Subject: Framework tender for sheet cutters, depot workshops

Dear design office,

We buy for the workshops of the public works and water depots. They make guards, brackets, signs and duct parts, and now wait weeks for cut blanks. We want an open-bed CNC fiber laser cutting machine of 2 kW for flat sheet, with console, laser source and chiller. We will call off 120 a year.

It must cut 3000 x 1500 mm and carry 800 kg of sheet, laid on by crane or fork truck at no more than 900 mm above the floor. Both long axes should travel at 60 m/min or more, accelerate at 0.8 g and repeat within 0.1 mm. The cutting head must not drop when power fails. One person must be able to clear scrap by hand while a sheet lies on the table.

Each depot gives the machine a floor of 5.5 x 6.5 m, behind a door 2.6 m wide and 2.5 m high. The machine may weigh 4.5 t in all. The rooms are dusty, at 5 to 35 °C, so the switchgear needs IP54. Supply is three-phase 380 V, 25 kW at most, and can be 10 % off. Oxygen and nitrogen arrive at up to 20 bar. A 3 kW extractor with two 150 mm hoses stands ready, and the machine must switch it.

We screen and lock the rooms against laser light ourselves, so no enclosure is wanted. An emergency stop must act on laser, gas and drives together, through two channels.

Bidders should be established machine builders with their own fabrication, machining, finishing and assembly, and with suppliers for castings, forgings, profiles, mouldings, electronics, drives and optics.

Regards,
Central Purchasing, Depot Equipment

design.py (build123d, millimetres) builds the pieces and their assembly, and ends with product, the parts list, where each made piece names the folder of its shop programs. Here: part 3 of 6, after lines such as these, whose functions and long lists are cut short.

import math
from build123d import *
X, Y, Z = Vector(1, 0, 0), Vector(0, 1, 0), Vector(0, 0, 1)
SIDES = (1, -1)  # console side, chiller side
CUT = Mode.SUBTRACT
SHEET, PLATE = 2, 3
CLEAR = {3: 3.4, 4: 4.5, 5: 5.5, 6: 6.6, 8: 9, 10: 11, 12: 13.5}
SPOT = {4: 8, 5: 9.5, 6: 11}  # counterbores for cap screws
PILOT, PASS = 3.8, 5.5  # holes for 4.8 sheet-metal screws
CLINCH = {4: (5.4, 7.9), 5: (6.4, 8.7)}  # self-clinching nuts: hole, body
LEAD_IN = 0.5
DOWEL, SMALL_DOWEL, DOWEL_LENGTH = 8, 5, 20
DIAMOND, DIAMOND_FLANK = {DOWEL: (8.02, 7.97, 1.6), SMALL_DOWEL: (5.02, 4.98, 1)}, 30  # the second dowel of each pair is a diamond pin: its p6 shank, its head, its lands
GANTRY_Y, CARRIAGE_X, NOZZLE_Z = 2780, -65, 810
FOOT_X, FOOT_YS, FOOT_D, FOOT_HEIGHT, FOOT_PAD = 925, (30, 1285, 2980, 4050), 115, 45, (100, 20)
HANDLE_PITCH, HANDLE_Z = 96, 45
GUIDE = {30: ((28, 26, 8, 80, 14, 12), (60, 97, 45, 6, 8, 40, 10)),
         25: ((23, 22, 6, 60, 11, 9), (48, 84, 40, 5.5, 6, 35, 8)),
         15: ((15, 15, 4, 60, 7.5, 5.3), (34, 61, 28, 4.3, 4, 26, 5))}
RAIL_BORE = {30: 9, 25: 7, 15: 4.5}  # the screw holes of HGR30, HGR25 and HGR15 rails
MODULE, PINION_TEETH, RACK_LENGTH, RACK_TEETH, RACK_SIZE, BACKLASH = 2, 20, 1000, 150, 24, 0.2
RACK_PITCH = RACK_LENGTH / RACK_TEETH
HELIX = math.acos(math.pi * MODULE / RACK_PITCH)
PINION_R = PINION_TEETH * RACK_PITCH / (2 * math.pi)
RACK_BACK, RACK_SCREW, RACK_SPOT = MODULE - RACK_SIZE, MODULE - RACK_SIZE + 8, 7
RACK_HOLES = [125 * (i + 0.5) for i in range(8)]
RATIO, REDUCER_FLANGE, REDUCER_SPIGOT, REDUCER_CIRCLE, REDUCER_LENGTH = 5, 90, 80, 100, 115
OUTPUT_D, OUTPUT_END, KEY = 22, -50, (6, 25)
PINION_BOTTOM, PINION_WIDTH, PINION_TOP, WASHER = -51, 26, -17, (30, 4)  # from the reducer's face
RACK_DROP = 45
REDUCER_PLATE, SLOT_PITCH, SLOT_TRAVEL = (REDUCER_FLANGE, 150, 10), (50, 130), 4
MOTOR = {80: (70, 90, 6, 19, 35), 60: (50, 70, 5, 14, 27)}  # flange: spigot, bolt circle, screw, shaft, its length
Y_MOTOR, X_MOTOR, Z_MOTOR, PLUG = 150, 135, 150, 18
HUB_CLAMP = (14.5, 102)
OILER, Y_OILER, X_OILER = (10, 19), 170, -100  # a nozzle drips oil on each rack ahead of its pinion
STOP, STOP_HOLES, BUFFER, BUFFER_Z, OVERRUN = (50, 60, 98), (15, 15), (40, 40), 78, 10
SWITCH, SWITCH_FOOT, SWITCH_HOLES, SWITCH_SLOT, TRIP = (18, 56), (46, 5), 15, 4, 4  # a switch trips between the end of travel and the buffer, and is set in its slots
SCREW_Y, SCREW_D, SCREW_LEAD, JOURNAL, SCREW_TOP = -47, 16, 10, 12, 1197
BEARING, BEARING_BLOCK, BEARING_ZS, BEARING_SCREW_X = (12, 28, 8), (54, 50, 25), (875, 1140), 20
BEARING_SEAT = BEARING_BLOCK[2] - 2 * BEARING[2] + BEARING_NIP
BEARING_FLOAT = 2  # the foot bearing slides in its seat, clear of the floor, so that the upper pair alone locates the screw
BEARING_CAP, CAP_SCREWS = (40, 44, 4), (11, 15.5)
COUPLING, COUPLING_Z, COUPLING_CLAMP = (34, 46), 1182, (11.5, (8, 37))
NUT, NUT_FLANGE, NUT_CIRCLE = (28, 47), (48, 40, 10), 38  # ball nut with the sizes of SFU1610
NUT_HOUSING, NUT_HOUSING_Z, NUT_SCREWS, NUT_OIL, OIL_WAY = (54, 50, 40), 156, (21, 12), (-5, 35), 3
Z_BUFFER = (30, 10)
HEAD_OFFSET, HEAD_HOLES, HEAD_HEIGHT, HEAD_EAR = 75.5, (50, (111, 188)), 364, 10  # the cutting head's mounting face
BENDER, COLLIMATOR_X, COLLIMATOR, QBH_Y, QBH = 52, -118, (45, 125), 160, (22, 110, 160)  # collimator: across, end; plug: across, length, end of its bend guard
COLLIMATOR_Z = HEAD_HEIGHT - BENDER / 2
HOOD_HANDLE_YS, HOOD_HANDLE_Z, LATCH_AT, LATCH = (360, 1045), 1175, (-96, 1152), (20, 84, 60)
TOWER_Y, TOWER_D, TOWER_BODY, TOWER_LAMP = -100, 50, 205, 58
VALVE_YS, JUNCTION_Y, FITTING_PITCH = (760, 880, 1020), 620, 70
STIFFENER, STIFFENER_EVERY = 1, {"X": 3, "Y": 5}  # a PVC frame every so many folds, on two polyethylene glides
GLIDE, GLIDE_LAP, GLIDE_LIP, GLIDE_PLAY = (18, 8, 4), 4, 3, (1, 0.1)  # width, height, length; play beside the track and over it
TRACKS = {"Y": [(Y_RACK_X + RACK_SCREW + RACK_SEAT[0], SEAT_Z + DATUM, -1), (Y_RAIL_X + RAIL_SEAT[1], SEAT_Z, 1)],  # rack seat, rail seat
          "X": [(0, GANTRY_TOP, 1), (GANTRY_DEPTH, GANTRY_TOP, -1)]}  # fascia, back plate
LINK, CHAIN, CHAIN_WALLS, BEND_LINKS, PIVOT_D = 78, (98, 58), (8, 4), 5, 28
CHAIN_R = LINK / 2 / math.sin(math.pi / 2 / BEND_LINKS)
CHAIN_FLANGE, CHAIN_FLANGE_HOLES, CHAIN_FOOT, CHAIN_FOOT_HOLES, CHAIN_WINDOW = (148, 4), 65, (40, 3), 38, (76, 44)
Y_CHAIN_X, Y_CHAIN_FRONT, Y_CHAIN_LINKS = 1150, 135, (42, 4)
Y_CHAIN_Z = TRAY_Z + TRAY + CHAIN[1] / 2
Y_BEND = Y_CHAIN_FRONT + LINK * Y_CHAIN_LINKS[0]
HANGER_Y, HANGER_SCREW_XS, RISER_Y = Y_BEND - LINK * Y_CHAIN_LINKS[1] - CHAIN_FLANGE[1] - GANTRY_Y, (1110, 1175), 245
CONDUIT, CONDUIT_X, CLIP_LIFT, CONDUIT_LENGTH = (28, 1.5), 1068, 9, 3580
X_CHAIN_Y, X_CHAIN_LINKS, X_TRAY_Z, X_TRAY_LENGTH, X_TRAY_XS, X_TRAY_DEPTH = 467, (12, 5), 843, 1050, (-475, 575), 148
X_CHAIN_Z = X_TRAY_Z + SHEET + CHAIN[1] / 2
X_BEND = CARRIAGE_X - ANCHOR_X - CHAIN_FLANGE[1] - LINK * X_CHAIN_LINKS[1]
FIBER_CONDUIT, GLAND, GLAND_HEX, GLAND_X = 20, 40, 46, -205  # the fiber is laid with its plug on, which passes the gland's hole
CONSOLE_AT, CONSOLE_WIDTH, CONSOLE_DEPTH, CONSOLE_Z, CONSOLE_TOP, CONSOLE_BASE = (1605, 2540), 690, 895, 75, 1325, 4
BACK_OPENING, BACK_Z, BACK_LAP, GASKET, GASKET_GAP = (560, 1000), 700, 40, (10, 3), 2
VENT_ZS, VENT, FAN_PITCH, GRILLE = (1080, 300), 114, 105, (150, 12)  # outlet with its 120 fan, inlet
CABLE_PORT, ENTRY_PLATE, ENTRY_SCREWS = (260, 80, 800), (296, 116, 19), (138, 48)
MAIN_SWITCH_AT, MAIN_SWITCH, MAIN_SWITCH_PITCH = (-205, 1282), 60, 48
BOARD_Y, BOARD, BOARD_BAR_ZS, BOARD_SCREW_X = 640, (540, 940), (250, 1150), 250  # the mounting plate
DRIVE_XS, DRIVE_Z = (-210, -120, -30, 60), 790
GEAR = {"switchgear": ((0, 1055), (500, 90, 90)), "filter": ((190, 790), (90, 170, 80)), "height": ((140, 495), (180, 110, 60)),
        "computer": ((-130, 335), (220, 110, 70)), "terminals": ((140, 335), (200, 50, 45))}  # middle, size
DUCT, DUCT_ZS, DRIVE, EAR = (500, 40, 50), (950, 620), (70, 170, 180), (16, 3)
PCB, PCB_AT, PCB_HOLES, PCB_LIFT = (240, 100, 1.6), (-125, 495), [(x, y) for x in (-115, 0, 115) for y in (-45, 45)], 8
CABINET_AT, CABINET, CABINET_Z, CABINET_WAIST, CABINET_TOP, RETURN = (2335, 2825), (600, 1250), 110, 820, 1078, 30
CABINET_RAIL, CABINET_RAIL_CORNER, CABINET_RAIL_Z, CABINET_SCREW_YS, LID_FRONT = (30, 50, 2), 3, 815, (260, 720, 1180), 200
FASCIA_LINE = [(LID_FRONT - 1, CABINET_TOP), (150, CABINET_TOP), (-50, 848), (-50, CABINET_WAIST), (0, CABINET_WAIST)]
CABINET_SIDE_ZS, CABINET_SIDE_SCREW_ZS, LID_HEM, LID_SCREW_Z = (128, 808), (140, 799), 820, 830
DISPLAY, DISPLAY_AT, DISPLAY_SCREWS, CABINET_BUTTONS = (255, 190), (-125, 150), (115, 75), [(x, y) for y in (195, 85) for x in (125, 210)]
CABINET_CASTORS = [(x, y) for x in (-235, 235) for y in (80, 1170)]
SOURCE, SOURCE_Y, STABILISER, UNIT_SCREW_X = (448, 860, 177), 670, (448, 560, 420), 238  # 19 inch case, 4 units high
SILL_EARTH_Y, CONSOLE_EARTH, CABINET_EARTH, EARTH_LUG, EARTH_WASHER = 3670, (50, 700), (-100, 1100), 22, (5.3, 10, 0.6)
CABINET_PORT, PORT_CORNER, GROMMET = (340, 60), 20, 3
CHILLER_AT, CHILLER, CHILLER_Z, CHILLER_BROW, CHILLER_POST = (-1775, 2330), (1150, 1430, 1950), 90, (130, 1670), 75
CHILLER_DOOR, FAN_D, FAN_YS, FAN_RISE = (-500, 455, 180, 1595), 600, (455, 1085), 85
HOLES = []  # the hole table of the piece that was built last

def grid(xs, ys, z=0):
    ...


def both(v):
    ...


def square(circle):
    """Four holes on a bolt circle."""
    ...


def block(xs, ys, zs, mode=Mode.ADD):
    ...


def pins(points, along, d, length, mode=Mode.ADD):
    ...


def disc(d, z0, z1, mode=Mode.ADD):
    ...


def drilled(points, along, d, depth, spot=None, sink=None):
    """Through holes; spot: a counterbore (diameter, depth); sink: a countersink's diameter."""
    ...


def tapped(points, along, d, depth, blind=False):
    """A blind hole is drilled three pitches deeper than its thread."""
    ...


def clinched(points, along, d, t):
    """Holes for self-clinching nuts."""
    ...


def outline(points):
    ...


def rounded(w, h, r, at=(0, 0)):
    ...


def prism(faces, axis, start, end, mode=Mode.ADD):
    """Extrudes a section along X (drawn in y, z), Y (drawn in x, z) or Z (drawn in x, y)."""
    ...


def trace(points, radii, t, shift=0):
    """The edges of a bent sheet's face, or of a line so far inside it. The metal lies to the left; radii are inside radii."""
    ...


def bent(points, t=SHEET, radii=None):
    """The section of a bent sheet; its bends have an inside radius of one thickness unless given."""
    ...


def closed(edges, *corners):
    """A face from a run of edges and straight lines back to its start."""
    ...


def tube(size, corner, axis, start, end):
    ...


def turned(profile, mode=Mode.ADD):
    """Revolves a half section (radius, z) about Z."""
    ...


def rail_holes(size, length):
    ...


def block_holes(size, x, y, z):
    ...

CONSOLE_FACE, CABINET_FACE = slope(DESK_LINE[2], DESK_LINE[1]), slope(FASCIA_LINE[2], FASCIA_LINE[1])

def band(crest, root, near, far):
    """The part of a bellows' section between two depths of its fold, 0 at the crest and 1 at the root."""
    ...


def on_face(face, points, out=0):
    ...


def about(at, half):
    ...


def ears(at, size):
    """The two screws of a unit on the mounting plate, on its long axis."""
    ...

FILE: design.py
GEAR_SCREWS = [p for at, size in [*GEAR.values(), *(((x, DRIVE_Z), DRIVE) for x in DRIVE_XS), *(((0, z), DUCT) for z in DUCT_ZS)] for p in ears(at, size)]
PCB_SCREWS = [(PCB_AT[0] + x, PCB_AT[1] + y) for x, y in PCB_HOLES]


def make_mounting_plate():
    with BuildPart() as part:
        prism(rounded(*BOARD, 5, (0, BACK_Z)), "Y", 0, PLATE)
        pins([(x, 0, z) for x in both(BOARD_SCREW_X) for z in BOARD_BAR_ZS], Y, CLEAR[6], PLATE, CUT)
        clinched([(x, PLATE, z) for x, z in GEAR_SCREWS], -Y, 4, PLATE)
        tapped([(x, PLATE, z) for x, z in PCB_SCREWS], -Y, 3, PLATE)
    return part.part


def make_terminal_board():
    """Reads the limit switches, buttons and alarms, and switches the valves, the brake, the lamps and the extractor."""
    with BuildPart() as part:
        block(both(PCB[0] / 2), both(PCB[1] / 2), (0, PCB[2]))
        pins([(x, y, 0) for x, y in PCB_HOLES], Z, 3.2, PCB[2], CUT)
    return part.part


# ======================================================================== Laser cabinet
CABINET_HALF, CABINET_SHELF_Z = CABINET[0] / 2, CABINET_RAIL_Z + CABINET_RAIL[1] / 2
SOURCE_SCREWS = about((0, SOURCE_Y), (UNIT_SCREW_X, SOURCE[1] / 2 - 40))
STABILISER_SCREWS = about((0, SOURCE_Y), (UNIT_SCREW_X, STABILISER[1] / 2 - 40))
CABINET_PORTS = {"source": (0, CABINET_SHELF_Z + 90), "mains": (0, 300)}


def make_cabinet_floor():
    half = CABINET_HALF - SHEET
    with BuildPart() as part:
        prism(bent([(-half, 42), (-half, 0), (half, 0), (half, 42)], PLATE), "Y", 2 * SHEET, CABINET[1] - 2 * SHEET)
        pins([(x, y, 0) for x, y in CABINET_CASTORS], Z, CLEAR[12], PLATE, CUT)
        for side in SIDES:
            clinched([(side * half, y, CABINET_SIDE_SCREW_ZS[0] - CABINET_Z) for y in CABINET_SCREW_YS], -side * X, 5, PLATE)
        clinched([(x, y, PLATE) for x, y in [*STABILISER_SCREWS, CABINET_EARTH]], -Z, 5, PLATE)
    return part.part


def cabinet_wall(top):
    prism(bent([(-CABINET_HALF, RETURN), (-CABINET_HALF, 0), (CABINET_HALF, 0), (CABINET_HALF, RETURN)]), "Z", CABINET_Z, top)


def make_cabinet_front():
    with BuildPart() as part:
        cabinet_wall(CABINET_WAIST)
    return part.part


def make_cabinet_back():
    with BuildPart() as part:
        cabinet_wall(CABINET_TOP - 2 * SHEET)
        prism([rounded(*CABINET_PORT, PORT_CORNER, at) for at in CABINET_PORTS.values()], "Y", 0, SHEET, CUT)
        pins([(-GLAND_X, 0, CABINET_PORTS["source"][1])], Y, GLAND + 0.4, SHEET, CUT)
    return part.part


def make_cabinet_rail():
    w, h, wall = CABINET_RAIL
    with BuildPart() as part:
        tube(CABINET_RAIL, CABINET_RAIL_CORNER, "Y", 2 * SHEET, CABINET[1] - 2 * SHEET)
        for side in SIDES:
            drilled([(side * w / 2, y, z - CABINET_RAIL_Z) for y in CABINET_SCREW_YS for z in (CABINET_SIDE_SCREW_ZS[1], LID_SCREW_Z)], -side * X, PILOT, wall)
    return part.part


def make_cabinet_shelf():
    with BuildPart() as part:
        block(both(CABINET_HALF - 12), (LID_FRONT, CABINET[1] - 100), (0, PLATE))
        clinched([(x, y, PLATE) for x, y in SOURCE_SCREWS], -Z, 5, PLATE)
    return part.part

def make_cabinet_fascia():
    with BuildPart() as part:
        prism(bent(FASCIA_LINE), "X", *both(CABINET_HALF - SHEET))
        extrude(CABINET_FACE * rounded(DISPLAY[0] - 50, DISPLAY[1] - 50, 3, DISPLAY_AT), amount=SHEET, dir=-CABINET_FACE.z_dir, mode=CUT)
        pins(on_face(CABINET_FACE, CABINET_BUTTONS), -CABINET_FACE.z_dir, 22.3, SHEET, CUT)
        pins(on_face(CABINET_FACE, about(DISPLAY_AT, DISPLAY_SCREWS)), -CABINET_FACE.z_dir, CLEAR[4], SHEET, CUT)
    return part.part


def make_cabinet_cheek():
    with BuildPart() as part:
        prism(closed(trace(FASCIA_LINE[:-1] + [(LID_FRONT - 1, CABINET_WAIST)], [SHEET] * 3, SHEET)), "X", *both(SHEET / 2))
    return part.part


def make_cabinet_side():
    with BuildPart() as part:
        block(both(SHEET / 2), (RETURN + 1, CABINET[1] - RETURN - 1), CABINET_SIDE_ZS)
        pins([(-SHEET, y, z) for y in CABINET_SCREW_YS for z in CABINET_SIDE_SCREW_ZS], X, PASS, 2 * SHEET, CUT)
        prism([rounded(10, 230, 5, (CABINET[1] / 2 + 130 * i, z)) for i in range(-3, 4) for z in (330, 600)], "X", *both(SHEET), CUT)
    return part.part


def make_cabinet_lid():
    half = CABINET_HALF
    with BuildPart() as part:
        prism(bent([(half, LID_HEM), (half, CABINET_TOP), (-half, CABINET_TOP), (-half, LID_HEM)]), "Y", LID_FRONT, CABINET[1])
        block(both(half), (CABINET[1] - RETURN - 1, CABINET[1]), (LID_HEM, CABINET_TOP - SHEET), CUT)
        for side in SIDES:
            block((side * (half - 2 * SHEET), side * half), (CABINET[1] - RETURN - 1, CABINET[1]), (LID_HEM, CABINET_TOP), CUT)
        pins([(-half, y, LID_SCREW_Z) for y in CABINET_SCREW_YS], X, PASS, 2 * half, CUT)
    return part.part


# ======================================================================== Standard parts
HEADS = {"ISO4762": {3: (5.5, 3, 2.5), 4: (7, 4, 3), 5: (8.5, 5, 4), 6: (10, 6, 5), 8: (13, 8, 6), 10: (16, 10, 8)},
         "ISO7380": {4: (7.6, 2.2, 2.5), 5: (9.5, 2.75, 3), 6: (10.5, 3.3, 4)},
         "ISO10642": {6: (13.4, 3.72, 4)}, "TAPPING": {4.8: (9.1, 3.98, 2.5)}}  # head across, high; key


def hexagon(across, z0, z1, mode=Mode.ADD):
    r = across / math.sqrt(3)
    prism(outline([(r * math.cos(i * math.pi / 3), r * math.sin(i * math.pi / 3)) for i in range(6)]), "Z", z0, z1, mode)


def make_screw(designation):
    kind, size = designation.split()
    d, length = map(float, size.lstrip("M").split("x"))
    across, high, key = HEADS[kind][d]
    r, tip = across / 2, 0.8 * d if kind == "TAPPING" else 0.5
    shank = [(0, -length), (0.5 if kind == "TAPPING" else d / 2 - tip, -length), (d / 2, tip - length)]
    head = {"ISO4762": [(d / 2, 0), (r, 0), (r, 0.9 * high), (0.9 * r, high)], "ISO10642": [(d / 2, -high), (r, 0)],
            "ISO7380": [(d / 2, 0), (r, 0), (r, 0.15 * high), (0.8 * r, 0.6 * high), (0.45 * r, high)],
            "TAPPING": [(d / 2, 0), (r, 0), (r, 0.58 * high), (0.67 * r, high)]}[kind]
    top = head[-1][1]
    with BuildPart() as part:
        turned(shank + head + [(0, top)])
        hexagon(key, top - 0.55 * high, top, CUT)
    return part.part


def make_nut(d, across, high):
    with BuildPart() as part:
        hexagon(across, 0, high)
        disc(d, 0, high, CUT)
    return part.part


def make_weld_nut():
    """Closed at the top and welded all round, so that no water creeps up the castor's stud."""
    with BuildPart() as part:
        hexagon(19, 0, 24)
        tapped([(0, 0, 0)], Z, 12, 16, blind=True)
    return part.part


def make_clinch_nut(d):
    hole, body = CLINCH[d]
    with BuildPart() as part:
        turned([(d / 2, -0.9), (hole / 2, -0.9), (hole / 2, 0), (body / 2, 0), (body / 2, 2), (d / 2, 2)])
    return part.part


def make_ring(inner, outer, high):
    with BuildPart() as part:
        disc(outer, 0, high)
        disc(inner, 0, high, CUT)
    return part.part


def make_dowel(d=DOWEL):
    r, c = d / 2, d / 10
    with BuildPart() as part:
        turned([(0, 0), (r - c, 0), (r, c), (r, DOWEL_LENGTH - c), (r - c, DOWEL_LENGTH), (0, DOWEL_LENGTH)])
    return part.part


def make_diamond_dowel(d, shank):
    """Its lands lie along x. It is pressed in with y toward the round dowel, and so stops turning without fixing their distance."""
    pressed, head, land = DIAMOND[d]
    r, c, rise = pressed / 2, d / 10, math.tan(math.radians(DIAMOND_FLANK))
    ridge = land / 2 + math.sqrt(head ** 2 - land ** 2) / 2 * rise
    with BuildPart() as part:
        turned([(0, 0), (r - c, 0), (r, c), (r, shank), (head / 2, shank), (head / 2, DOWEL_LENGTH - c), (head / 2 - c, DOWEL_LENGTH), (0, DOWEL_LENGTH)])
        for s in SIDES:
            prism(outline([(-r, s * (ridge - r * rise)), (0, s * ridge), (r, s * (ridge - r * rise)), (r, s * d), (-r, s * d)]), "Z", shank, DOWEL_LENGTH, CUT)
    return part.part


# ======================================================================== Bought units
def stud(at, along, d, length, pitch=None):
    pins([at], along, d, length)
    HOLES.append(dict(kind="stud", at=Vector(at), along=along, d=d, depth=length, pitch=pitch))


def make_foot():
    r = FOOT_D / 2
    with BuildPart() as part:
        turned([(0, 0), (r - 3, 0), (r, 4), (r, 20), (r - 7, 24), (r - 9, 38), (r - 20, FOOT_HEIGHT), (0, FOOT_HEIGHT)])
        hexagon(30, FOOT_HEIGHT, FOOT_HEIGHT + 14)
        stud((0, 0, FOOT_HEIGHT + 14), Z, 20, 105)
    return part.part


def rail_section(size, play=0):
    w, h = GUIDE[size][0][:2]
    a, b = w / 2 + play, 0.4 * w + play
    right = [(a, 0), (a, 0.3 * h + play), (b, 0.4 * h + play), (b, 0.62 * h - play), (a, 0.72 * h - play), (a, h + play)]
    return outline(right + [(-x, z) for x, z in right[::-1]])


def make_rail(size, length):
    _, h, _, _, spot, depth = GUIDE[size][0]
    with BuildPart() as part:
        prism(rail_section(size), "Y", *both(length / 2))
        drilled(grid([0], rail_holes(size, length), h), -Z, RAIL_BORE[size], h, spot=(spot, depth))
    return part.part


def make_block(size):
    w, length, h, gap, screw, _, depth = GUIDE[size][1]
    with BuildPart() as part:
        block(both(w / 2), both(0.36 * length), (gap, h))
        block(both(w / 2 - 1), both(length / 2), (gap, h - 1))  # ball returns and wipers
        prism(rail_section(size, 0.04), "Y", *both(length / 2), CUT)
        tapped(block_holes(size, 0, 0, h), -Z, screw, depth)
    return part.part


SLIDE_LUG = 8


def slide_lugs(height, xs, ys, sides=SIDES):
    for side in sides:
        block(xs, ys, (side * 0.2 * height, side * 0.35 * height))


def make_slide_latch(size):
    """The front stop of a slide that parts: pushed to the middle, it lets the moving member by."""
    length, h, _, _, web, screw, _, _ = size
    with BuildPart() as part:
        slide_lugs(h, (length / 2 - SLIDE_LUG, length / 2), (web, web + screw / 2), SIDES[:1])
    return part.part


def make_slide_outer(size, collars=False, latched=False):
    """A ball slide's fixed member, on a face at y = 0, with plain holes or tapped collars. It draws out toward +x, with a stop at each end; its balls stay undrawn."""
    length, h, t, _, web, screw, holes, _ = size
    with BuildPart() as part:
        block(both(length / 2), (0, t - 3), both(h / 2))
        block((SLIDE_LUG - length / 2, length / 2), (web, t), both(0.4 * h), CUT)
        if not latched:
            slide_lugs(h, (length / 2 - SLIDE_LUG, length / 2), (web, web + screw / 2))
        if collars:
            pins(grid(holes, [web]), Y, 2 * screw, screw / 2)
            tapped(grid(holes, [0]), Y, screw, web + screw / 2)
        else:
            drilled(grid(holes, [0]), Y, CLEAR[screw], web)
    return part.part


def make_slide_inner(size):
    length, h, t, travel, web, screw, _, holes = size
    back, lug = web + screw / 2 + 1, length / 2 - SLIDE_LUG - travel
    with BuildPart() as part:
        block((SLIDE_LUG - length / 2, length / 2), (back, t), both(0.4 * h - 0.05))
        slide_lugs(h, (lug - SLIDE_LUG, lug), (web + 0.5, back))
        tapped(grid(holes, [t]), -Y, screw, t - back)
    return part.part


def make_oiler():
    d, length = OILER
    with BuildPart() as part:
        hexagon(d, 0, length - 6)
        disc(4, length - 6, length)
        stud((0, 0, 0), -Z, 6, 8)
    return part.part


PRESSURE = math.atan(math.tan(math.radians(20)) / math.cos(HELIX))  # across the wheel


def make_rack():
    """Along y, its pitch line at x = 0; at half its height a tooth stands at every pitch from y = 0."""
    half = lambda x: RACK_PITCH / 4 - BACKLASH / 4 - x * math.tan(PRESSURE)
    root, lean = -1.25 * MODULE, RACK_SIZE * math.tan(HELIX)
    ys = [RACK_PITCH * i - lean / 2 for i in range(-2, RACK_TEETH + 3)]
    teeth = [p for y in ys for p in ((root, y - half(root)), (MODULE, y - half(MODULE)), (MODULE, y + half(MODULE)), (root, y + half(root)))]
    with BuildPart() as part:
        add(Solid.extrude(outline([(RACK_BACK, teeth[0][1]), *teeth, (RACK_BACK, teeth[-1][1])]), Vector(0, lean, RACK_SIZE)))
        block(both(2 * RACK_SIZE), (0, RACK_LENGTH), (-1, RACK_SIZE + 1), Mode.INTERSECT)
        drilled(grid([RACK_SCREW], RACK_HOLES, RACK_SIZE), -Z, CLEAR[6], RACK_SIZE, spot=(SPOT[6], RACK_SPOT))
    return part.part


def make_pinion():
    """Heights from the reducer's face; at half the rack's height a gap looks toward -x."""
    base, tip, root, step = PINION_R * math.cos(PRESSURE), PINION_R + MODULE, PINION_R - 1.25 * MODULE, 2 * math.pi / PINION_TEETH
    involute = lambda a: math.tan(a) - a
    half = lambda r: step / 4 - BACKLASH / 4 / PINION_R + involute(PRESSURE) - involute(math.acos(min(base / r, 1)))
    twist = -math.tan(HELIX) / PINION_R
    start = step / 2 + twist * (PINION_BOTTOM + RACK_DROP - RACK_SIZE / 2)
    at = lambda r, a: Vector(r * math.cos(a), r * math.sin(a), PINION_BOTTOM)
    edges = []
    for i in range(PINION_TEETH):
        a = start + step * i
        up, down = [at(r, a - half(r)) for r in (base, PINION_R, tip)], [at(r, a + half(r)) for r in (tip, PINION_R, base)]
        foot = [at(root, a - 1.1 * half(base)), at(root, a + 1.1 * half(base)), at(root, a + step - 1.1 * half(base))]
        edges += [Edge.make_line(foot[0], up[0]), Edge.make_three_point_arc(*up), Edge.make_line(up[2], down[0]),
                  Edge.make_three_point_arc(*down), Edge.make_line(down[2], foot[1]), Edge.make_line(foot[1], foot[2])]
    with BuildPart() as part:
        add(Solid.extrude_linear_with_rotation(Face(Wire(edges)), (0, 0, PINION_BOTTOM), (0, 0, PINION_WIDTH), math.degrees(twist * PINION_WIDTH)))
        disc(35, PINION_BOTTOM + PINION_WIDTH, PINION_TOP)
        disc(OUTPUT_D, PINION_BOTTOM, PINION_TOP, CUT)
        block((0, OUTPUT_D / 2 + 2.8), both(KEY[0] / 2), (PINION_BOTTOM, PINION_TOP), CUT)
    return part.part


def key(reach=0, mode=Mode.ADD):
    x = OUTPUT_D / 2 - 3.5
    prism(rounded(*KEY, KEY[0] / 2, (0, (OUTPUT_END + PINION_TOP) / 2)), "X", x, x + KEY[0] + reach, mode)


def make_key():
    with BuildPart() as part:
        key()
    return part.part


def make_reducer():
    top, (spigot, circle, screw, _, _) = REDUCER_LENGTH, MOTOR[80]
    with BuildPart() as part:
        prism(rounded(REDUCER_FLANGE, REDUCER_FLANGE, 8), "Z", 0, 16)
        disc(REDUCER_SPIGOT - 0.04, -REDUCER_PLATE[2], 0)
        disc(84, 16, top - 30)
        prism(rounded(80, 80, 5), "Z", top - 30, top)
        turned([(0, -10), (15.03, -10), (15.03, 8), (25, 8), (25, top - 4), (spigot / 2, top - 4), (spigot / 2, top), (0, top)], CUT)
        pins([(0, *HUB_CLAMP)], X, 11, 45, CUT)
        tapped(grid(square(REDUCER_CIRCLE), square(REDUCER_CIRCLE)), Z, 6, 13)
        tapped(grid(square(circle), square(circle), top), -Z, screw, 15)
    return part.part


def make_reducer_output():
    r = OUTPUT_D / 2
    with BuildPart() as part:
        turned([(0, OUTPUT_END), (r - LEAD_IN, OUTPUT_END), (r, OUTPUT_END + LEAD_IN), (r, PINION_TOP), (15, PINION_TOP), (15, 8.05), (24, 8.05), (24, 50), (6.03, 50), (6.03, 30), (0, 30)])
        key(1, CUT)
        tapped([(0, 0, OUTPUT_END)], Z, 8, 19)
    return part.part


def clamp_slit(at, along, screw, seat, z0, z1):
    """A slit from the axis out past the screw at `at`; the screw comes from `along`, its head `seat` from the slit's middle."""
    out = Vector(at.X, at.Y, 0).normalized() * 30
    a, b = along * 0.75, out - along * 0.75
    block((a.X, b.X), (a.Y, b.Y), (z0, z1), CUT)
    pins([at], along, CLEAR[screw], 30, CUT)
    pins([at + along * seat], along, HEADS["ISO4762"][screw][0] + 0.5, 30, CUT)
    tapped([at - along * 0.75], -along, screw, 3 * screw)


def make_reducer_input():
    r, floor = MOTOR[80][3] / 2, REDUCER_LENGTH - MOTOR[80][4] - 0.5
    with BuildPart() as part:
        turned([(0, 30.05), (6, 30.05), (6, 76), (24.95, 76), (24.95, 88), (22, 88), (22, 110), (r, 110), (r, floor), (0, floor)])
        clamp_slit(Vector(0, *HUB_CLAMP), X, 5, 6, 90, 110)
    return part.part


def plug_heights(length):
    """Power, encoder."""
    return (length - 45, length - 15)


def make_motor(flange, length):
    spigot, circle, screw, shaft, _ = MOTOR[flange]
    flat = circle - HEADS["ISO4762"][screw][0] - 5
    with BuildPart() as part:
        prism(rounded(flange, flange, 4), "Z", 0, 8)
        disc(spigot - 0.04, -3, 0)
        prism((rounded(flange, flange, 0) & (Rot(0, 0, 45) * rounded(flat, flat, 0))).face(), "Z", 8, length)
        pins([(0, 0, z) for z in plug_heights(length)], X, 20, flange / 2 + PLUG)
        disc(0.6 * flange, 12, length - 50, CUT)
        disc(shaft + 0.06, -3, length - 10, CUT)
        drilled(grid(square(circle), square(circle), 8), -Z, CLEAR[screw], 8)
    return part.part


def make_rotor(flange, length):
    shaft, reach = MOTOR[flange][3:]
    with BuildPart() as part:
        disc(shaft, -reach, length - 10.05)
        disc(0.6 * flange - 1, 12.05, length - 50.05)
    return part.part


def make_buffer():
    d, length = BUFFER
    with BuildPart() as part:
        turned([(0, 0), (d / 2, 0), (d / 2, length - 8), (d / 2 - 5, length), (0, length)])
        stud((0, 0, 0), -Z, 8, 10)
    return part.part


def make_switch():
    w, h = SWITCH
    with BuildPart() as part:
        block(both(w / 2), both(w / 2), (0, h))
        block(both(w / 2), both(SWITCH_FOOT[0] / 2), (0, SWITCH_FOOT[1]))
        prism([rounded(CLEAR[4], CLEAR[4] + SWITCH_SLOT, CLEAR[4] / 2, (0, y)) for y in both(SWITCH_HOLES)], "Z", 0, SWITCH_FOOT[1], CUT)
    return part.part


UPPER_BEARING_Z, LOWER_BEARING_Z = BEARING_ZS[1] + BEARING_SEAT, BEARING_ZS[0] + BEARING_SEAT + BEARING_FLOAT
THRUST_TOP = UPPER_BEARING_Z + 2 * BEARING[2]


def make_ball_screw():
    """z = 0 at the upper bearing's shoulder; its thread is left plain."""
    foot, neck = LOWER_BEARING_Z - UPPER_BEARING_Z, 2 * BEARING[2]
    with BuildPart() as part:
        disc(SCREW_D, foot + BEARING[2], 0)
        disc(JOURNAL + 0.01, foot - 2, 0)  # k5 in the foot bearing
        disc(JOURNAL, 0, neck)
        stud((0, 0, neck), Z, JOURNAL, 10, 1)
        disc(10, neck, SCREW_TOP - UPPER_BEARING_Z)
    return part.part


def make_lock_nut():
    d, h = 21, 7.6
    with BuildPart() as part:
        disc(d, 0, h)
        with PolarLocations(d / 2, 4):
            Box(3, 3, h, align=(Align.CENTER, Align.CENTER, Align.MIN), mode=CUT)
        disc(JOURNAL, 0, h, CUT)
        HOLES.append(dict(kind="tap", at=Vector(0, 0, 0), along=Z, d=JOURNAL, depth=h, pitch=1))
    return part.part


def make_ball_nut():
    """Ordered with its oil hole in the jacket, in line with the housing's way, as ribs and guide blocks shut in the flange's rim"""
    d, flats, t = NUT_FLANGE
    with BuildPart() as part:
        disc(d, 0, t)
        block(both(d), both(flats / 2), (0, t), Mode.INTERSECT)
        disc(NUT[0] - 0.04, -NUT[1], 0)
        disc(SCREW_D + 0.06, -NUT[1], t, CUT)
        drilled(grid(square(NUT_CIRCLE), square(NUT_CIRCLE)), Z, CLEAR[5], t)
        drilled([(-NUT[0] / 2, NUT_OIL[0], NUT_OIL[1] - NUT_HOUSING[2])], X, OIL_WAY, NUT[0] / 2)
    return part.part


def make_thrust_outer():
    _, d, w = BEARING
    with BuildPart() as part:
        turned([(9.03, 0.5), (11.5, 0.5), (11.5, 0), (d / 2, 0), (d / 2, w), (11.5, w), (11.5, w - 0.5), (9.03, w - 0.5)])
    return part.part


def make_coupling():
    (d, length), (x, zs) = COUPLING, COUPLING_CLAMP
    with BuildPart() as part:
        disc(d, 0, length)
        disc(10, 0, 18, CUT)
        disc(MOTOR[60][3], 26, length, CUT)
        turned([(d / 2 - 3, 20), (d / 2, 20), (d / 2, 24), (d / 2 - 3, 24)], CUT)
        clamp_slit(Vector(x, 0, zs[0]), -Y, 4, 4, 0, 18)
        clamp_slit(Vector(x, 0, zs[1]), -Y, 4, 4, 26, length)
    return part.part


def make_z_buffer():
    with BuildPart() as part:
        prism(rounded(*BEARING_CAP[:2], 5), "Z", 0, Z_BUFFER[1])
        disc(SCREW_D + 2, 0, Z_BUFFER[1], CUT)
    return part.part


HEAD_WATER, HEAD_GAS, HEAD_PLUG, LENS_D, FOCUS_Z = [(44, -12, 165), (44, 12, 270)], (46, -22, 90), (-46, 55, 322), 30, 150
HEAD_AIR, AIR_NIPPLE, AIR_LOOP = [(-14, 52), (14, 70)], -46, -125  # a hose takes cooling gas from the body to the nozzle's ring
QBH_WATER = ((100, 40), (60, 80))  # a hose each way: its nipple along the collimator, and along the plug


def make_head():
    """z = 0 at the nozzle's tip; the benders' mirrors stay undrawn."""
    body = [(-32, 34.5), (-32, -24), (-21.5, -34.5), (21.5, -34.5), (32, -24), (32, 34.5)]
    with BuildPart() as part:
        turned([(0, 20), (20, 20), (20, 29), (18, 29), (30, 43), (0, 43)])
        prism(outline(body), "Z", 43, 275)
        disc(COLLIMATOR[0], 275, COLLIMATOR_Z)
        with Locations(*grid((0, COLLIMATOR_X), [0], COLLIMATOR_Z)):
            Box(BENDER, BENDER, BENDER)
        pins([(COLLIMATOR_X, 0, COLLIMATOR_Z)], X, COLLIMATOR[0], -COLLIMATOR_X)
        pins([(COLLIMATOR_X, 0, COLLIMATOR_Z)], Y, *COLLIMATOR)
        pins([(COLLIMATOR_X, 0, COLLIMATOR_Z)], Y, 35, QBH_Y)  # QBH socket
        pins([(COLLIMATOR_X, y, COLLIMATOR_Z) for y, _ in QBH_WATER], Z, 10, BENDER / 2)
        block(both(38), (34.5, HEAD_OFFSET), (100, 322))  # focus motor and its driver
        prism([rounded(120, 20, 6, (0, z)) for z in HEAD_HOLES[1]], "Y", HEAD_OFFSET - HEAD_EAR, HEAD_OFFSET)
        pins([(x, -34.5, 88) for x in both(14)], -Y, 12, 10)  # screws of the window drawer
        pins([(AIR_NIPPLE, y, z) for y, z in HEAD_AIR], X, 12, 16)
        for x, y, z in (*HEAD_WATER, HEAD_GAS, HEAD_PLUG):
            pins([(x / 2, y, z - 22)], X * math.copysign(1, x), 10, abs(x) / 2)
            pins([(x, y, z - 28)], Z, 13, 28)
        turned([(0, 20), (6, 20), (LENS_D / 2, 43), (LENS_D / 2, 120), (20, 120), (20, 190), (LENS_D / 2, 190), (LENS_D / 2, COLLIMATOR_Z), (0, COLLIMATOR_Z)], CUT)
        with Locations(*grid((0, COLLIMATOR_X), [0], COLLIMATOR_Z)):
            Box(BENDER - 12, BENDER - 12, BENDER - 12, mode=CUT)
        pins([(COLLIMATOR_X, 0, COLLIMATOR_Z)], X, LENS_D, -COLLIMATOR_X, CUT)
        pins([(COLLIMATOR_X, 0, COLLIMATOR_Z)], Y, LENS_D, COLLIMATOR[1] - 5, CUT)
        pins([(COLLIMATOR_X, 0, COLLIMATOR_Z)], Y, 16, QBH_Y, CUT)
        drilled([(x, HEAD_OFFSET - HEAD_EAR, z) for x in both(HEAD_HOLES[0]) for z in HEAD_HOLES[1]], Y, CLEAR[6], HEAD_EAR)
    return part.part


def make_nozzle():
    with BuildPart() as part:
        turned([(1, 0), (2.5, 0), (14, 10), (14, 14), (5, 14)])
    return part.part


def make_lens(high):
    with BuildPart() as part:
        disc(LENS_D, 0, high)
    return part.part


def make_fiber_plug():
    """A water-cooled QBH connector with its bend guard; z = 0 at the socket's mouth, its nipples toward -y."""
    d, length, tail = QBH
    with BuildPart() as part:
        turned([(0, -30), (8, -30), (8, 0), (d / 2, 0), (d / 2, length), (7, length + 5), (5, tail), (0, tail)])
        pins([(0, 0, z) for _, z in QBH_WATER], -Y, 10, BENDER / 2)
    return part.part


def make_gland():
    """Closes round the fiber's conduit at the cabinet's back; the two halves of gland and nut are drawn as one"""
    with BuildPart() as part:
        hexagon(GLAND_HEX, 0, 8)
        disc(28, 8, 34)
        stud((0, 0, 0), -Z, GLAND, 12, 1.5)
        disc(FIBER_CONDUIT, 8, 34, CUT)
        disc(FIBER_CONDUIT - 4, -12, 8, CUT)
    return part.part


def make_gland_nut():
    with BuildPart() as part:
        hexagon(GLAND_HEX, 0, 5)
        disc(GLAND, 0, 5, CUT)
        HOLES.append(dict(kind="tap", at=Vector(0, 0, 0), along=Z, d=GLAND, depth=5, pitch=1.5))
    return part.part


def make_bellows(crest, root, length, axis, folds):
    """From 0 to length along the axis, with a flat flange at each end. Root is where its folds reach when it is shut; they flatten as it opens."""
    count, cloth = 2 * folds, 0.06
    step = (length - 4) / count
    deep = math.sqrt(1 - (step / (root[0][0] - crest[0][0])) ** 2)
    rows = [(0, 0, 1), (1, 0, 1), *((2 + step * i, *((deep - cloth, deep) if i % 2 else (0, cloth))) for i in range(count + 1)), (length - 1, 0, 1), (length, 0, 1)]
    place = (lambda p, s: (p.X, s, p.Y)) if axis == "Y" else (lambda p, s: (s, p.X, p.Y))
    frame = stiffener(crest, root, axis)
    with BuildPart() as part:
        add(Solid.make_loft([Wire.make_polygon([place(p, s) for p in band(crest, root, a, b)]) for s, a, b in rows], ruled=True))
        with Locations(*[place(Vector(), s) for s, _, _ in rows[2:-2:2 * STIFFENER_EVERY[axis]][1:-1]]):
            add(frame)
    return part.part


def stiffener(crest, root, axis):
    """A frame inside a fold. Each glide's sole lies on its track, and its lip hangs beside it."""
    (w, h, length), (beside, over) = GLIDE, GLIDE_PLAY
    glide = [(-GLIDE_LAP, over), (beside, over), (beside, -GLIDE_LIP), (w - GLIDE_LAP, -GLIDE_LIP), (w - GLIDE_LAP, h), (-GLIDE_LAP, h)]
    with BuildPart() as part:
        prism(outline(band(crest, root, 0.07, 1)), axis, *both(STIFFENER / 2))
        prism([outline([(edge + side * u, top + v) for u, v in glide]) for edge, top, side in TRACKS[axis]], axis, *both(length / 2))
    return part.part


def run_joints(links):
    """A chain's pivots along its lower run, which ends at the bend's start: (y, z)."""
    return [Vector(-LINK * i, 0) for i in range(links, -1, -1)]


def bend_joints(links):
    arc = [Vector(CHAIN_R * math.sin(a), CHAIN_R * (1 - math.cos(a))) for a in (math.pi * i / BEND_LINKS for i in range(BEND_LINKS + 1))]
    return arc + [Vector(-LINK * (i + 1), 2 * CHAIN_R) for i in range(links)]


def chain_links(joints, open_at=None):
    """open_at: the two links nearest to this y have their lower crossbar taken out."""
    (w, h), (side, lid) = CHAIN, CHAIN_WALLS
    plates, lids = [], []
    for a, b in zip(joints, joints[1:]):
        place = Pos((a + b) / 2) * Rot(0, 0, math.degrees(math.atan2(b.Y - a.Y, b.X - a.X)))
        length = LINK - 8 if abs(a.Y - b.Y) < 1 else LINK - 24
        plates.append(place * rounded(length, h, 0))
        opened = open_at is not None and abs((a.X + b.X) / 2 - open_at) < LINK
        lids += [place * rounded(length, lid, 0, (0, v)) for v in both((h - lid) / 2)[opened:]]
    plates += [Pos(p) * Face(Wire.make_circle(h / 2 - 1)) for p in joints[1:-1]]
    for s in SIDES:
        prism(plates, "X", s * (w / 2 - side), s * w / 2)
    prism(lids, "X", *both(w / 2))


def chain_mouth(y0, y1, z):
    (w, h), (side, lid) = CHAIN, CHAIN_WALLS
    prism(rounded(w, h, 0, (0, z)) - rounded(w - 2 * side, h - 2 * lid, 0, (0, z)), "Y", y0, y1)


def make_chain_run(links, open_at=None):
    """The links that lie in the tray, with the fixed end's foot."""
    start, (foot, t), floor = -LINK * links, CHAIN_FOOT, -CHAIN[1] / 2
    with BuildPart() as part:
        chain_links(run_joints(links), open_at)
        chain_mouth(start, start + 6, 0)
        chain_mouth(-6, 0, 0)
        block(both(CHAIN[0] / 2), (start - foot, start), (floor, floor + t))
        drilled(grid(both(CHAIN_FOOT_HOLES), [start - foot / 2], floor), Z, PASS, t)
    return part.part


def make_chain_bend(links):
    """The bend and the upper run, with the moving end's flange."""
    end, (w, t), z = -LINK * links, CHAIN_FLANGE, 2 * CHAIN_R
    with BuildPart() as part:
        chain_links(bend_joints(links))
        chain_mouth(0, 8, 0)
        chain_mouth(end, end + 6, z)
        prism(rounded(w, CHAIN[1], 3, (0, z)) - rounded(*CHAIN_WINDOW, 5, (0, z)), "Y", end - t, end)
        drilled([(x, end, z) for x in both(CHAIN_FLANGE_HOLES)], -Y, PASS, t)
    return part.part


def make_pivots(joints):
    with BuildPart() as part:
        for s in SIDES:
            pins([(s * CHAIN[0] / 2, p.X, p.Y) for p in joints[1:-1]], s * X, PIVOT_D, 2)
    return part.part


def make_clip():
    r = CONDUIT[0] / 2
    with BuildPart() as part:
        block(both(r + 3), both(8), (0, CLIP_LIFT + r + 8))
        pins([(0, -8, CLIP_LIFT + r)], Y, 2 * r, 16, CUT)
        drilled([(0, 0, CLIP_LIFT + 2)], -Z, PASS, CLIP_LIFT + 2, spot=(10, CLIP_LIFT - 1))
    return part.part


def make_handle():
    half = HANDLE_PITCH / 2
    with BuildPart() as part:
        pins(grid(both(half), [0]), Z, 10, 18)
        prism(rounded(HANDLE_PITCH + 20, 12, 6), "Z", 18, 23)
        tapped(grid(both(half), [0]), Z, 4, 10)
    return part.part


def make_latch():
    w, length, pitch = LATCH
    with BuildPart() as part:
        prism(rounded(w, length, 4), "Z", 0, 4)
        prism(rounded(w - 4, pitch - 16, 3), "Z", 4, 11)
        drilled(grid([0], both(pitch / 2)), Z, PASS, 4)
    return part.part


def make_tower():
    r = TOWER_D / 2
    with BuildPart() as part:
        turned([(0, 0), (12, 0), (12, 4), (7, 6), (7, 28), (r - 4, 55), (r, 70), (r, TOWER_BODY), (0, TOWER_BODY)])
        stud((0, 0, 0), -Z, 12, 12)
    return part.part


def make_lamp():
    with BuildPart() as part:
        disc(TOWER_D, 0, TOWER_LAMP)
        chamfer(part.edges().filter_by(GeomType.CIRCLE), 1.5)
    return part.part


def fitting_foot(length):
    block(both(FITTING_PITCH / 2 + 8), both(length / 2), (0, 3))
    drilled(grid(both(FITTING_PITCH / 2), [0]), Z, PASS, 3)


VALVE_PORT = (38, 28)


def make_valve():
    with BuildPart() as part:
        fitting_foot(40)
        block(both(24), both(20), (3, 48))
        pins([(-VALVE_PORT[0] + 10, 0, VALVE_PORT[1])], X, 16, 2 * VALVE_PORT[0] - 20)
        disc(34, 48, 95)
    return part.part


def make_fitting_box(length, height):
    with BuildPart() as part:
        fitting_foot(length)
        prism(rounded(54, length, 4), "Z", 3, height)
    return part.part


def make_castor_fork(height, wheel):
    """z = 0 under the cabinet; the wheel trails toward +y."""
    axle, trail = wheel / 2 - height, 0.3 * wheel
    with BuildPart() as part:
        disc(0.8 * wheel, -14, 0)
        stud((0, 0, 0), Z, 12, 18)
        for s in SIDES:
            prism(outline([(-0.3 * wheel, -10), (0.3 * wheel, -10), (trail + 9, axle - 7), (trail - 9, axle - 7)]), "X", s * 13, s * 15.5)
        pins([(-18, trail, axle)], X, 8, 36)
        block(both(12), (0, trail + wheel / 2 + 10), (-14, -11))  # brake pedal
    return part.part


def make_castor_wheel(wheel):
    with BuildPart() as part:
        pins([(-12.5, 0, 0)], X, wheel, 25)
        chamfer(part.edges().filter_by(GeomType.CIRCLE), 4)
        pins([(-12.5, 0, 0)], X, 8.1, 25, CUT)
    return part.part


BUTTON_DEPTH = 45


def make_button(kind):
    """For a 22 hole."""
    with BuildPart() as part:
        disc(29, 0, 4 if kind == "socket" else 9)
        stud((0, 0, 0), -Z, 22, 14, 1)
        disc(20, -BUTTON_DEPTH, -14)
        if kind == "stop":
            turned([(0, 9), (9, 9), (9, 20), (20, 22), (20, 28), (12, 33), (0, 34)])
        elif kind == "key":
            prism(rounded(20, 26, 5, (0, 20)), "X", -1.2, 1.2)
        elif kind == "socket":
            block(both(6.5), both(3), (-6, 4), CUT)
        else:
            disc(22, 9, 12)
    return part.part


def make_button_nut():
    with BuildPart() as part:
        disc(29, 0, 7)
        disc(22, 0, 7, CUT)
        HOLES.append(dict(kind="tap", at=Vector(0, 0, 0), along=Z, d=22, depth=7, pitch=1))
    return part.part


PANEL_KEYS, PANEL_LAMPS = [(76 + 15 * i, -50 + 19 * k) for i in range(3) for k in range(4)], [(-88, y) for y in (-45, 0, 45)]


def make_bezel(size, body, window, screws, keys=(), lamps=()):
    """A panel unit: its bezel lies on the panel, its body goes through it. window: width, height, middle."""
    with BuildPart() as part:
        prism(rounded(*size, 10), "Z", 0, 9)
        block(both(body[0] / 2 - 2), both(body[1] / 2 - 2), (-45, 0))
        prism(rounded(window[0] + 3, window[1] + 3, 0, window[2]), "Z", 8, 9, CUT)
        for at in keys:
            prism(rounded(11, 14, 2, at), "Z", 9, 10.5)
        for x, y in lamps:
            pins([(x, y, 9)], Z, 10, 1.5)
        tapped(grid(both(screws[0]), both(screws[1])), Z, 4, 7.5)
    return part.part


def make_pane(w, h, t=1):
    with BuildPart() as part:
        block(both(w / 2), both(h / 2), (0, t))
    return part.part


def make_keyboard():
    with BuildPart() as part:
        prism(rounded(440, 140, 8), "Z", 0, 16)
        with Locations((0, 0, 19)):
            with GridLocations(84, 22, 5, 5):
                Box(80, 18, 6)
    return part.part


def make_gear(size, ribs=0, hollow=False):
    """A unit for the mounting plate: x across, y up, z out of the plate; an ear at each end of its long side."""
    w, h, depth = size
    with BuildPart() as part:
        block(both(w / 2), both(h / 2), (0, depth))
        if hollow:
            block(both(w / 2), both(h / 2 - 2), (2, depth - 2), CUT)
        if ribs:
            with Locations((0, 0, depth)):
                with GridLocations(w / (ribs + 1), 0, ribs, 1):
                    Box(2.5, h, 16, mode=CUT)
        for x, y in ears((0, 0), size):
            with Locations((x, y, EAR[1] / 2)):
                Box(EAR[0], EAR[0], EAR[1])
        drilled([(x, y, 0) for x, y in ears((0, 0), size)], Z, CLEAR[4], EAR[1])
    return part.part


SWITCHGEAR = {"Main breaker": (-205, 80, 78), "Branch breakers": (-90, 144, 72), "Contactor": (12, 55, 88), "Safety relay": (55, 23, 88), "Fume contactor": (82, 27, 72), "Power supply": (160, 125, 88)}  # place, width, depth
DIN_RAIL = (35, 7.5)


def make_din_rail():
    w, (h, t) = GEAR["switchgear"][1][0] + 2 * EAR[0], DIN_RAIL
    with BuildPart() as part:
        prism(outline([(-h / 2, t), (-h / 2, t - 1), (-13.5, t - 1), (-13.5, 0), (13.5, 0), (13.5, t - 1), (h / 2, t - 1), (h / 2, t), (12.5, t), (12.5, 1), (-12.5, 1), (-12.5, t)]), "X", *both(w / 2))
        drilled([(x, y, 0) for x, y in ears((0, 0), GEAR["switchgear"][1])], Z, CLEAR[4], 1)
    return part.part


def make_din_unit(width, depth):
    h = GEAR["switchgear"][1][1]
    with BuildPart() as part:
        block(both(width / 2), both(h / 2), (DIN_RAIL[1], depth - 18))
        block(both(width / 2), both(h / 4), (depth - 18, depth))
    return part.part


def make_spacer():
    with BuildPart() as part:
        disc(6, 0, PCB_LIFT)
        disc(3.2, 0, PCB_LIFT, CUT)
    return part.part


def make_fan():
    with BuildPart() as part:
        prism(rounded(120, 120, 6), "Z", 0, 38)
        disc(114, 0, 34, CUT)
        disc(50, 4, 34)
        prism([Rot(0, 0, 45 + 90 * i) * Face(Wire.make_polygon([(22, -5), (50, -30), (50, 30), (22, 5)])) for i in range(4)], "Z", 34, 38, CUT)
        tapped(grid(both(FAN_PITCH / 2), both(FAN_PITCH / 2)), Z, 4, 10)
    return part.part


def make_grille():
    size, t = GRILLE
    with BuildPart() as part:
        prism(rounded(size, size, 6), "Z", 0, t)
        prism([rounded(88, 9, 0, (0, 12 * i)) for i in range(-4, 5)], "Z", 0, t, CUT)
        drilled(grid(both(FAN_PITCH / 2), both(FAN_PITCH / 2)), Z, CLEAR[4], t)
    return part.part


def make_gasket():
    """At its free thickness."""
    (w, h), (wide, t) = (v + 4 for v in BACK_OPENING), GASKET
    with BuildPart() as part:
        prism(rounded(w + 2 * wide, h + 2 * wide, 12 + wide), "Y", -t, 0)
        prism(rounded(w, h, 12), "Y", -t, 0, CUT)
    return part.part

def make_entry_plate(cables):
    """Split round the cables; an insert seals and grips each one that comes down through it."""
    top, middle = CONSOLE_Z + CONSOLE_BASE + ENTRY_PLATE[2], Vector(*CONSOLE_AT) + Y * CABLE_PORT[2]
    crossings = [(c["d"], Vector(a[:2]) - middle) for c in cables for (_, a, _), (_, b, _) in zip(c["through"], c["through"][1:]) if a[2] > top >= b[2]]
    with BuildPart() as part:
        prism(rounded(*ENTRY_PLATE[:2], 5), "Z", 0, ENTRY_PLATE[2])
        for d, at in crossings:
            if abs(at.X) < CABLE_PORT[0] / 2 and abs(at.Y) < CABLE_PORT[1] / 2:
                pins([at], Z, d, ENTRY_PLATE[2], CUT)
        drilled(grid(both(ENTRY_SCREWS[0]), both(ENTRY_SCREWS[1])), Z, CLEAR[5], ENTRY_PLATE[2])
    return part.part


def make_main_switch():
    """Behind the sheet; z = 0 is the sheet's outer face."""
    with BuildPart() as part:
        prism(rounded(MAIN_SWITCH, MAIN_SWITCH, 4), "Z", -SHEET - MAIN_SWITCH, -SHEET)
        block(both(3), both(3), (-SHEET - 15, -SHEET), CUT)
        tapped(grid(both(MAIN_SWITCH_PITCH / 2), both(MAIN_SWITCH_PITCH / 2), -SHEET), -Z, 4, 10)
    return part.part


def make_switch_handle():
    with BuildPart() as part:
        prism(rounded(64, 64, 5), "Z", 0, 4)
        disc(48, 4, 14)
        prism(rounded(12, 48, 6), "Z", 14, 32)
        block(both(2.95), both(2.95), (-SHEET - 14, 0))
        drilled(grid(both(MAIN_SWITCH_PITCH / 2), both(MAIN_SWITCH_PITCH / 2)), Z, CLEAR[4], 4)
    return part.part


def make_rack_unit(size):
    """A case with a foot along each side."""
    w, length, h = size
    with BuildPart() as part:
        block(both(w / 2), both(length / 2), (0, h))
        block(both(UNIT_SCREW_X + 10), both(length / 2), (0, 3))
        prism([rounded(w - 120, 5, 0, (0, 30 + 14 * i)) for i in range(7)], "Y", -length / 2, 4 - length / 2, CUT)
        drilled(grid(both(UNIT_SCREW_X), both(length / 2 - 40)), Z, CLEAR[5], 3)
    return part.part


def make_earth_lug():
    """A ring terminal; its barrel points toward -y."""
    with BuildPart() as part:
        prism(rounded(10, 20, 5, (0, -5)), "Z", 0, 1)
        pins([(0, -10, 3)], -Y, 7, EARTH_LUG - 10)
        disc(EARTH_WASHER[0], 0, 1, CUT)
    return part.part


def make_grommet(size, t):
    """Lines a port in sheet of thickness t; its lip lies on the sheet."""
    w, h = size[:2]
    with BuildPart() as part:
        prism(rounded(w, h, PORT_CORNER), "Z", -t - GROMMET, 0)
        prism(rounded(w + 4 * GROMMET, h + 4 * GROMMET, PORT_CORNER + 2 * GROMMET), "Z", 0, GROMMET)
        prism(rounded(w - 2 * GROMMET, h - 2 * GROMMET, PORT_CORNER - GROMMET), "Z", -t - GROMMET, GROMMET, CUT)
    return part.part


def make_bush(hole, bore, lip, grip):
    """Pushed into a hole, `grip` tight on the diameter, until its lip lies on the face."""
    r, depth = (hole + grip) / 2, 10
    with BuildPart() as part:
        turned([(bore / 2, -depth), (r - LEAD_IN, -depth), (r, 2 - depth), (r, 0), (lip / 2, 0), (lip / 2, 1), (lip / 2 - 1, 2), (bore / 2, 2)])
    return part.part


def make_mains_plug():
    with BuildPart() as part:
        pins([(0, 0, 50)], Y, 60, 110)
        pins([(0, 110, 50)], Y, 100, 40)
        pins([(0, 150, 50)], Y, 70, 65)
    return part.part


def make_fume_socket():
    with BuildPart() as part:
        pins([(0, 0, 36)], Y, 50, 80)
        pins([(0, 80, 36)], Y, 72, 60)
    return part.part


# ---- The chiller comes complete
CHILLER_SKIN = 2
CHILLER_PORTS = {"head": [(400, 300), (450, 300)], "source": [(250, 300), (320, 300)], "alarm": [(175, 300)], "mains": [(100, 300)]}


def chiller_side(inset=0):
    _, depth, top = CHILLER
    setback, brow = CHILLER_BROW
    return outline([(inset, CHILLER_Z + inset), (depth - inset, CHILLER_Z + inset), (depth - inset, top - inset), (setback + 0.65 * inset, top - inset), (inset, brow - 0.2 * inset)])


CHILLER_ROOF = (CHILLER[0] - 150, CHILLER[1] - CHILLER_BROW[0] - 50, 0, (0, (CHILLER[1] + CHILLER_BROW[0]) / 2))


def make_chiller_frame():
    w, depth, top = CHILLER
    x0, x1, z0, z1 = CHILLER_DOOR
    with BuildPart() as part:
        prism(chiller_side(), "X", *both(w / 2))
        prism(chiller_side(CHILLER_SKIN), "X", *both(w / 2 - CHILLER_SKIN), CUT)
        prism(chiller_side(CHILLER_POST), "X", *both(w / 2), CUT)
        block((x0, x1), (0, CHILLER_SKIN), (z0, z1), CUT)
        prism(rounded(*CHILLER_ROOF), "Z", top - CHILLER_SKIN, top, CUT)
        prism([rounded(w - 250, 50, 0, (0, 750 + 80 * i)) for i in range(13)], "Y", depth - CHILLER_SKIN, depth, CUT)
        pins(grid(both(w / 2 - 90), (90, depth - 90)), Z, 80, CHILLER_Z)
        pins([(x, depth, z) for ports in CHILLER_PORTS.values() for x, z in ports], Y, 30, 25)
    return part.part


def make_chiller_side():
    with BuildPart() as part:
        prism(chiller_side(CHILLER_POST), "X", *both(CHILLER_SKIN / 2))
    return part.part


def make_chiller_door():
    x0, x1, z0, z1 = CHILLER_DOOR
    with BuildPart() as part:
        block((x0, x1), (0, CHILLER_SKIN), (z0, z1))
    return part.part


def make_chiller_roof():
    with BuildPart() as part:
        prism(rounded(*CHILLER_ROOF), "Z", -CHILLER_SKIN, 0)
        pins(grid([0], FAN_YS), -Z, FAN_D - 20, CHILLER_SKIN, CUT)
    return part.part


CONTROLLER, CONTROLLER_WINDOW = (340, 225, 8), (110, 45, 3, (-40, 45))
CONTROLLER_KEYS = [(-125 + 38 * i, -60) for i in range(5)] + [(x, 45) for x in (-125, 60, 95, 130)]


def make_chiller_controller():
    w, h, t = CONTROLLER
    with BuildPart() as part:
        prism(rounded(w, h, 6), "Z", 0, t)
        prism(rounded(*CONTROLLER_WINDOW), "Z", t - 2, t, CUT)
        pins([(x, y, t) for x, y in CONTROLLER_KEYS], Z, 24, 2)
    return part.part


def make_fan_guard():
    """Wire rings on spokes over a short shroud; the fan motor hangs from its middle."""
    r, top = FAN_D / 2, FAN_RISE
    spoke = outline([(60, top - 12), (r - 24, top - 12), (r - 9, top - 30), (r - 9, 20), (r - 1, 20), (r - 1, top - 27), (r - 20, top - 4), (60, top - 4)])
    with BuildPart() as part:
        turned([(r - 10, 0), (r + 8, 0), (r + 8, 3), (r, 3), (r, top - 40), (r - 10, top - 40)])
        for radius, z in [(90 + 24 * i, top - 6) for i in range(9)] + [(r - 6, top - 24)]:
            turned([(radius - 4, z), (radius + 4, z), (radius + 4, z + 6), (radius - 4, z + 6)])
        extrude([Rot(0, 0, 45 * i) * Pos(0, 4, 0) * (Plane.XZ * spoke) for i in range(8)], amount=4, both=True)
        disc(140, 30, top)
    return part.part


def make_fan_wheel():
    with BuildPart() as part:
        disc(130, -30, 30)
        for i in range(5):
            extrude(Rot(0, 0, 72 * i) * Rot(18, 0, 0) * outline([(50, -30), (255, -90), (272, 0), (255, 90), (50, 30)]), amount=1.5, both=True)
    return part.part


def make_vessel(d, height):
    with BuildPart() as part:
        disc(d, 0, height)
        fillet(part.edges().sort_by(Axis.Z)[-1], d / 4)
    return part.part


def make_tank():
    with BuildPart() as part:
        block(both(200), both(250), (0, 500))
        block(both(198), both(248), (2, 500), CUT)
    return part.part


def make_condenser():
    """A finned coil on two stands."""
    with BuildPart() as part:
        for x in both(450):
            block((x - 10, x + 10), (-40, 0), (0, 1700))
        pins([(-450, -20, 680 + 50 * i) for i in range(20)], X, 30, 900)
    return part.part


# ======================================================================== Cable ways
def cable(d, finish, *way):
    """way: (body, point) or (body, point, bend radius); each corner becomes an arc."""
    points = [Vector(w[1]) for w in way]
    legs = [b - a for a, b in zip(points, points[1:])]
    ways = [leg.normalized() for leg in legs]
    through = [(way[0][0], points[0], ways[0])]
    for i, (a, b) in enumerate(zip(ways, ways[1:]), 1):
        turn = math.radians(a.get_angle(b))
        r = way[i][2] if len(way[i]) > 2 else 3.4 * d
        reach = r * math.tan(turn / 2)
        through.append((way[i][0], points[i] - a * reach, a))
        if turn > 0.5:
            through.append((way[i][0], points[i] + (b - a).normalized() * r * (1 / math.cos(turn / 2) - 1), (a + b).normalized()))
        through.append((way[i][0], points[i] + b * reach, b))
    through.append((way[-1][0], points[-1], ways[-1]))
    through = [p for p, q in zip(through, through[1:]) if (p[1] - q[1]).length > 0.5] + through[-1:]
    return {"d": d, "finish": finish, "through": [[body, [round(v, 2) for v in p], [round(v, 4) for v in t]] for body, p, t in through]}


CHANNEL_X, TURN_R, FOOT_OF_RISER, STRAND = 1072, 39, 3900, 9
TRUNK = [("bed", (CHANNEL_X, FOOT_OF_RISER, 200), 0), ("bed", (CHANNEL_X, FOOT_OF_RISER, Y_CHAIN_Z), 150),
         ("bed", (CHANNEL_X, Y_CHAIN_FRONT - 10 - TURN_R, Y_CHAIN_Z), TURN_R), ("bed", (Y_CHAIN_X, Y_CHAIN_FRONT - 10 - TURN_R, Y_CHAIN_Z), TURN_R),
         ("gantry", (Y_CHAIN_X, Y_BEND + CHAIN_R, Y_CHAIN_Z), CHAIN_R), ("gantry", (Y_CHAIN_X, Y_BEND + CHAIN_R, Y_CHAIN_Z + 2 * CHAIN_R), CHAIN_R),
         ("gantry", (Y_CHAIN_X, GANTRY_Y + RISER_Y, Y_CHAIN_Z + 2 * CHAIN_R), 50), ("gantry", (Y_CHAIN_X, GANTRY_Y + RISER_Y, X_CHAIN_Z), 45),
         ("gantry", (Y_CHAIN_X, GANTRY_Y + X_CHAIN_Y, X_CHAIN_Z), 50),
         ("carriage", (X_BEND - CHAIN_R, GANTRY_Y + X_CHAIN_Y, X_CHAIN_Z), CHAIN_R), ("carriage", (X_BEND - CHAIN_R, GANTRY_Y + X_CHAIN_Y, X_CHAIN_Z + 2 * CHAIN_R), CHAIN_R),
         ("carriage", (CARRIAGE_X, GANTRY_Y + X_CHAIN_Y, X_CHAIN_Z + 2 * CHAIN_R), 0)]
TO_HOUSING = 7  # the trunk's corners as far as the gantry's end housing


def strand(column, row):
    """One place in the square bundle, from the foot of the riser through both chains into the hood."""
    points = [Vector(p) for _, p, _ in TRUNK]
    ways = [(b - a).normalized() for a, b in zip(points, points[1:])]
    offset = Vector(column - 1.5, row - 1.5, 0) * STRAND
    out = [("bed", points[0] + offset)]
    for (body, _, r), p, a, b in zip(TRUNK[1:], points[1:], ways, ways[1:]):
        inward = offset.dot(b)
        out.append((body, p + offset - a * inward, r - inward))
        offset = offset - b * inward - a * inward
    return out + [("carriage", points[-1] + offset)]


def within(body, origin, *points):
    """Way points in a unit's own frame; a fourth number is a bend radius."""
    return [(body, Vector(origin) + Vector(p[:3]), *p[3:]) for p in points]
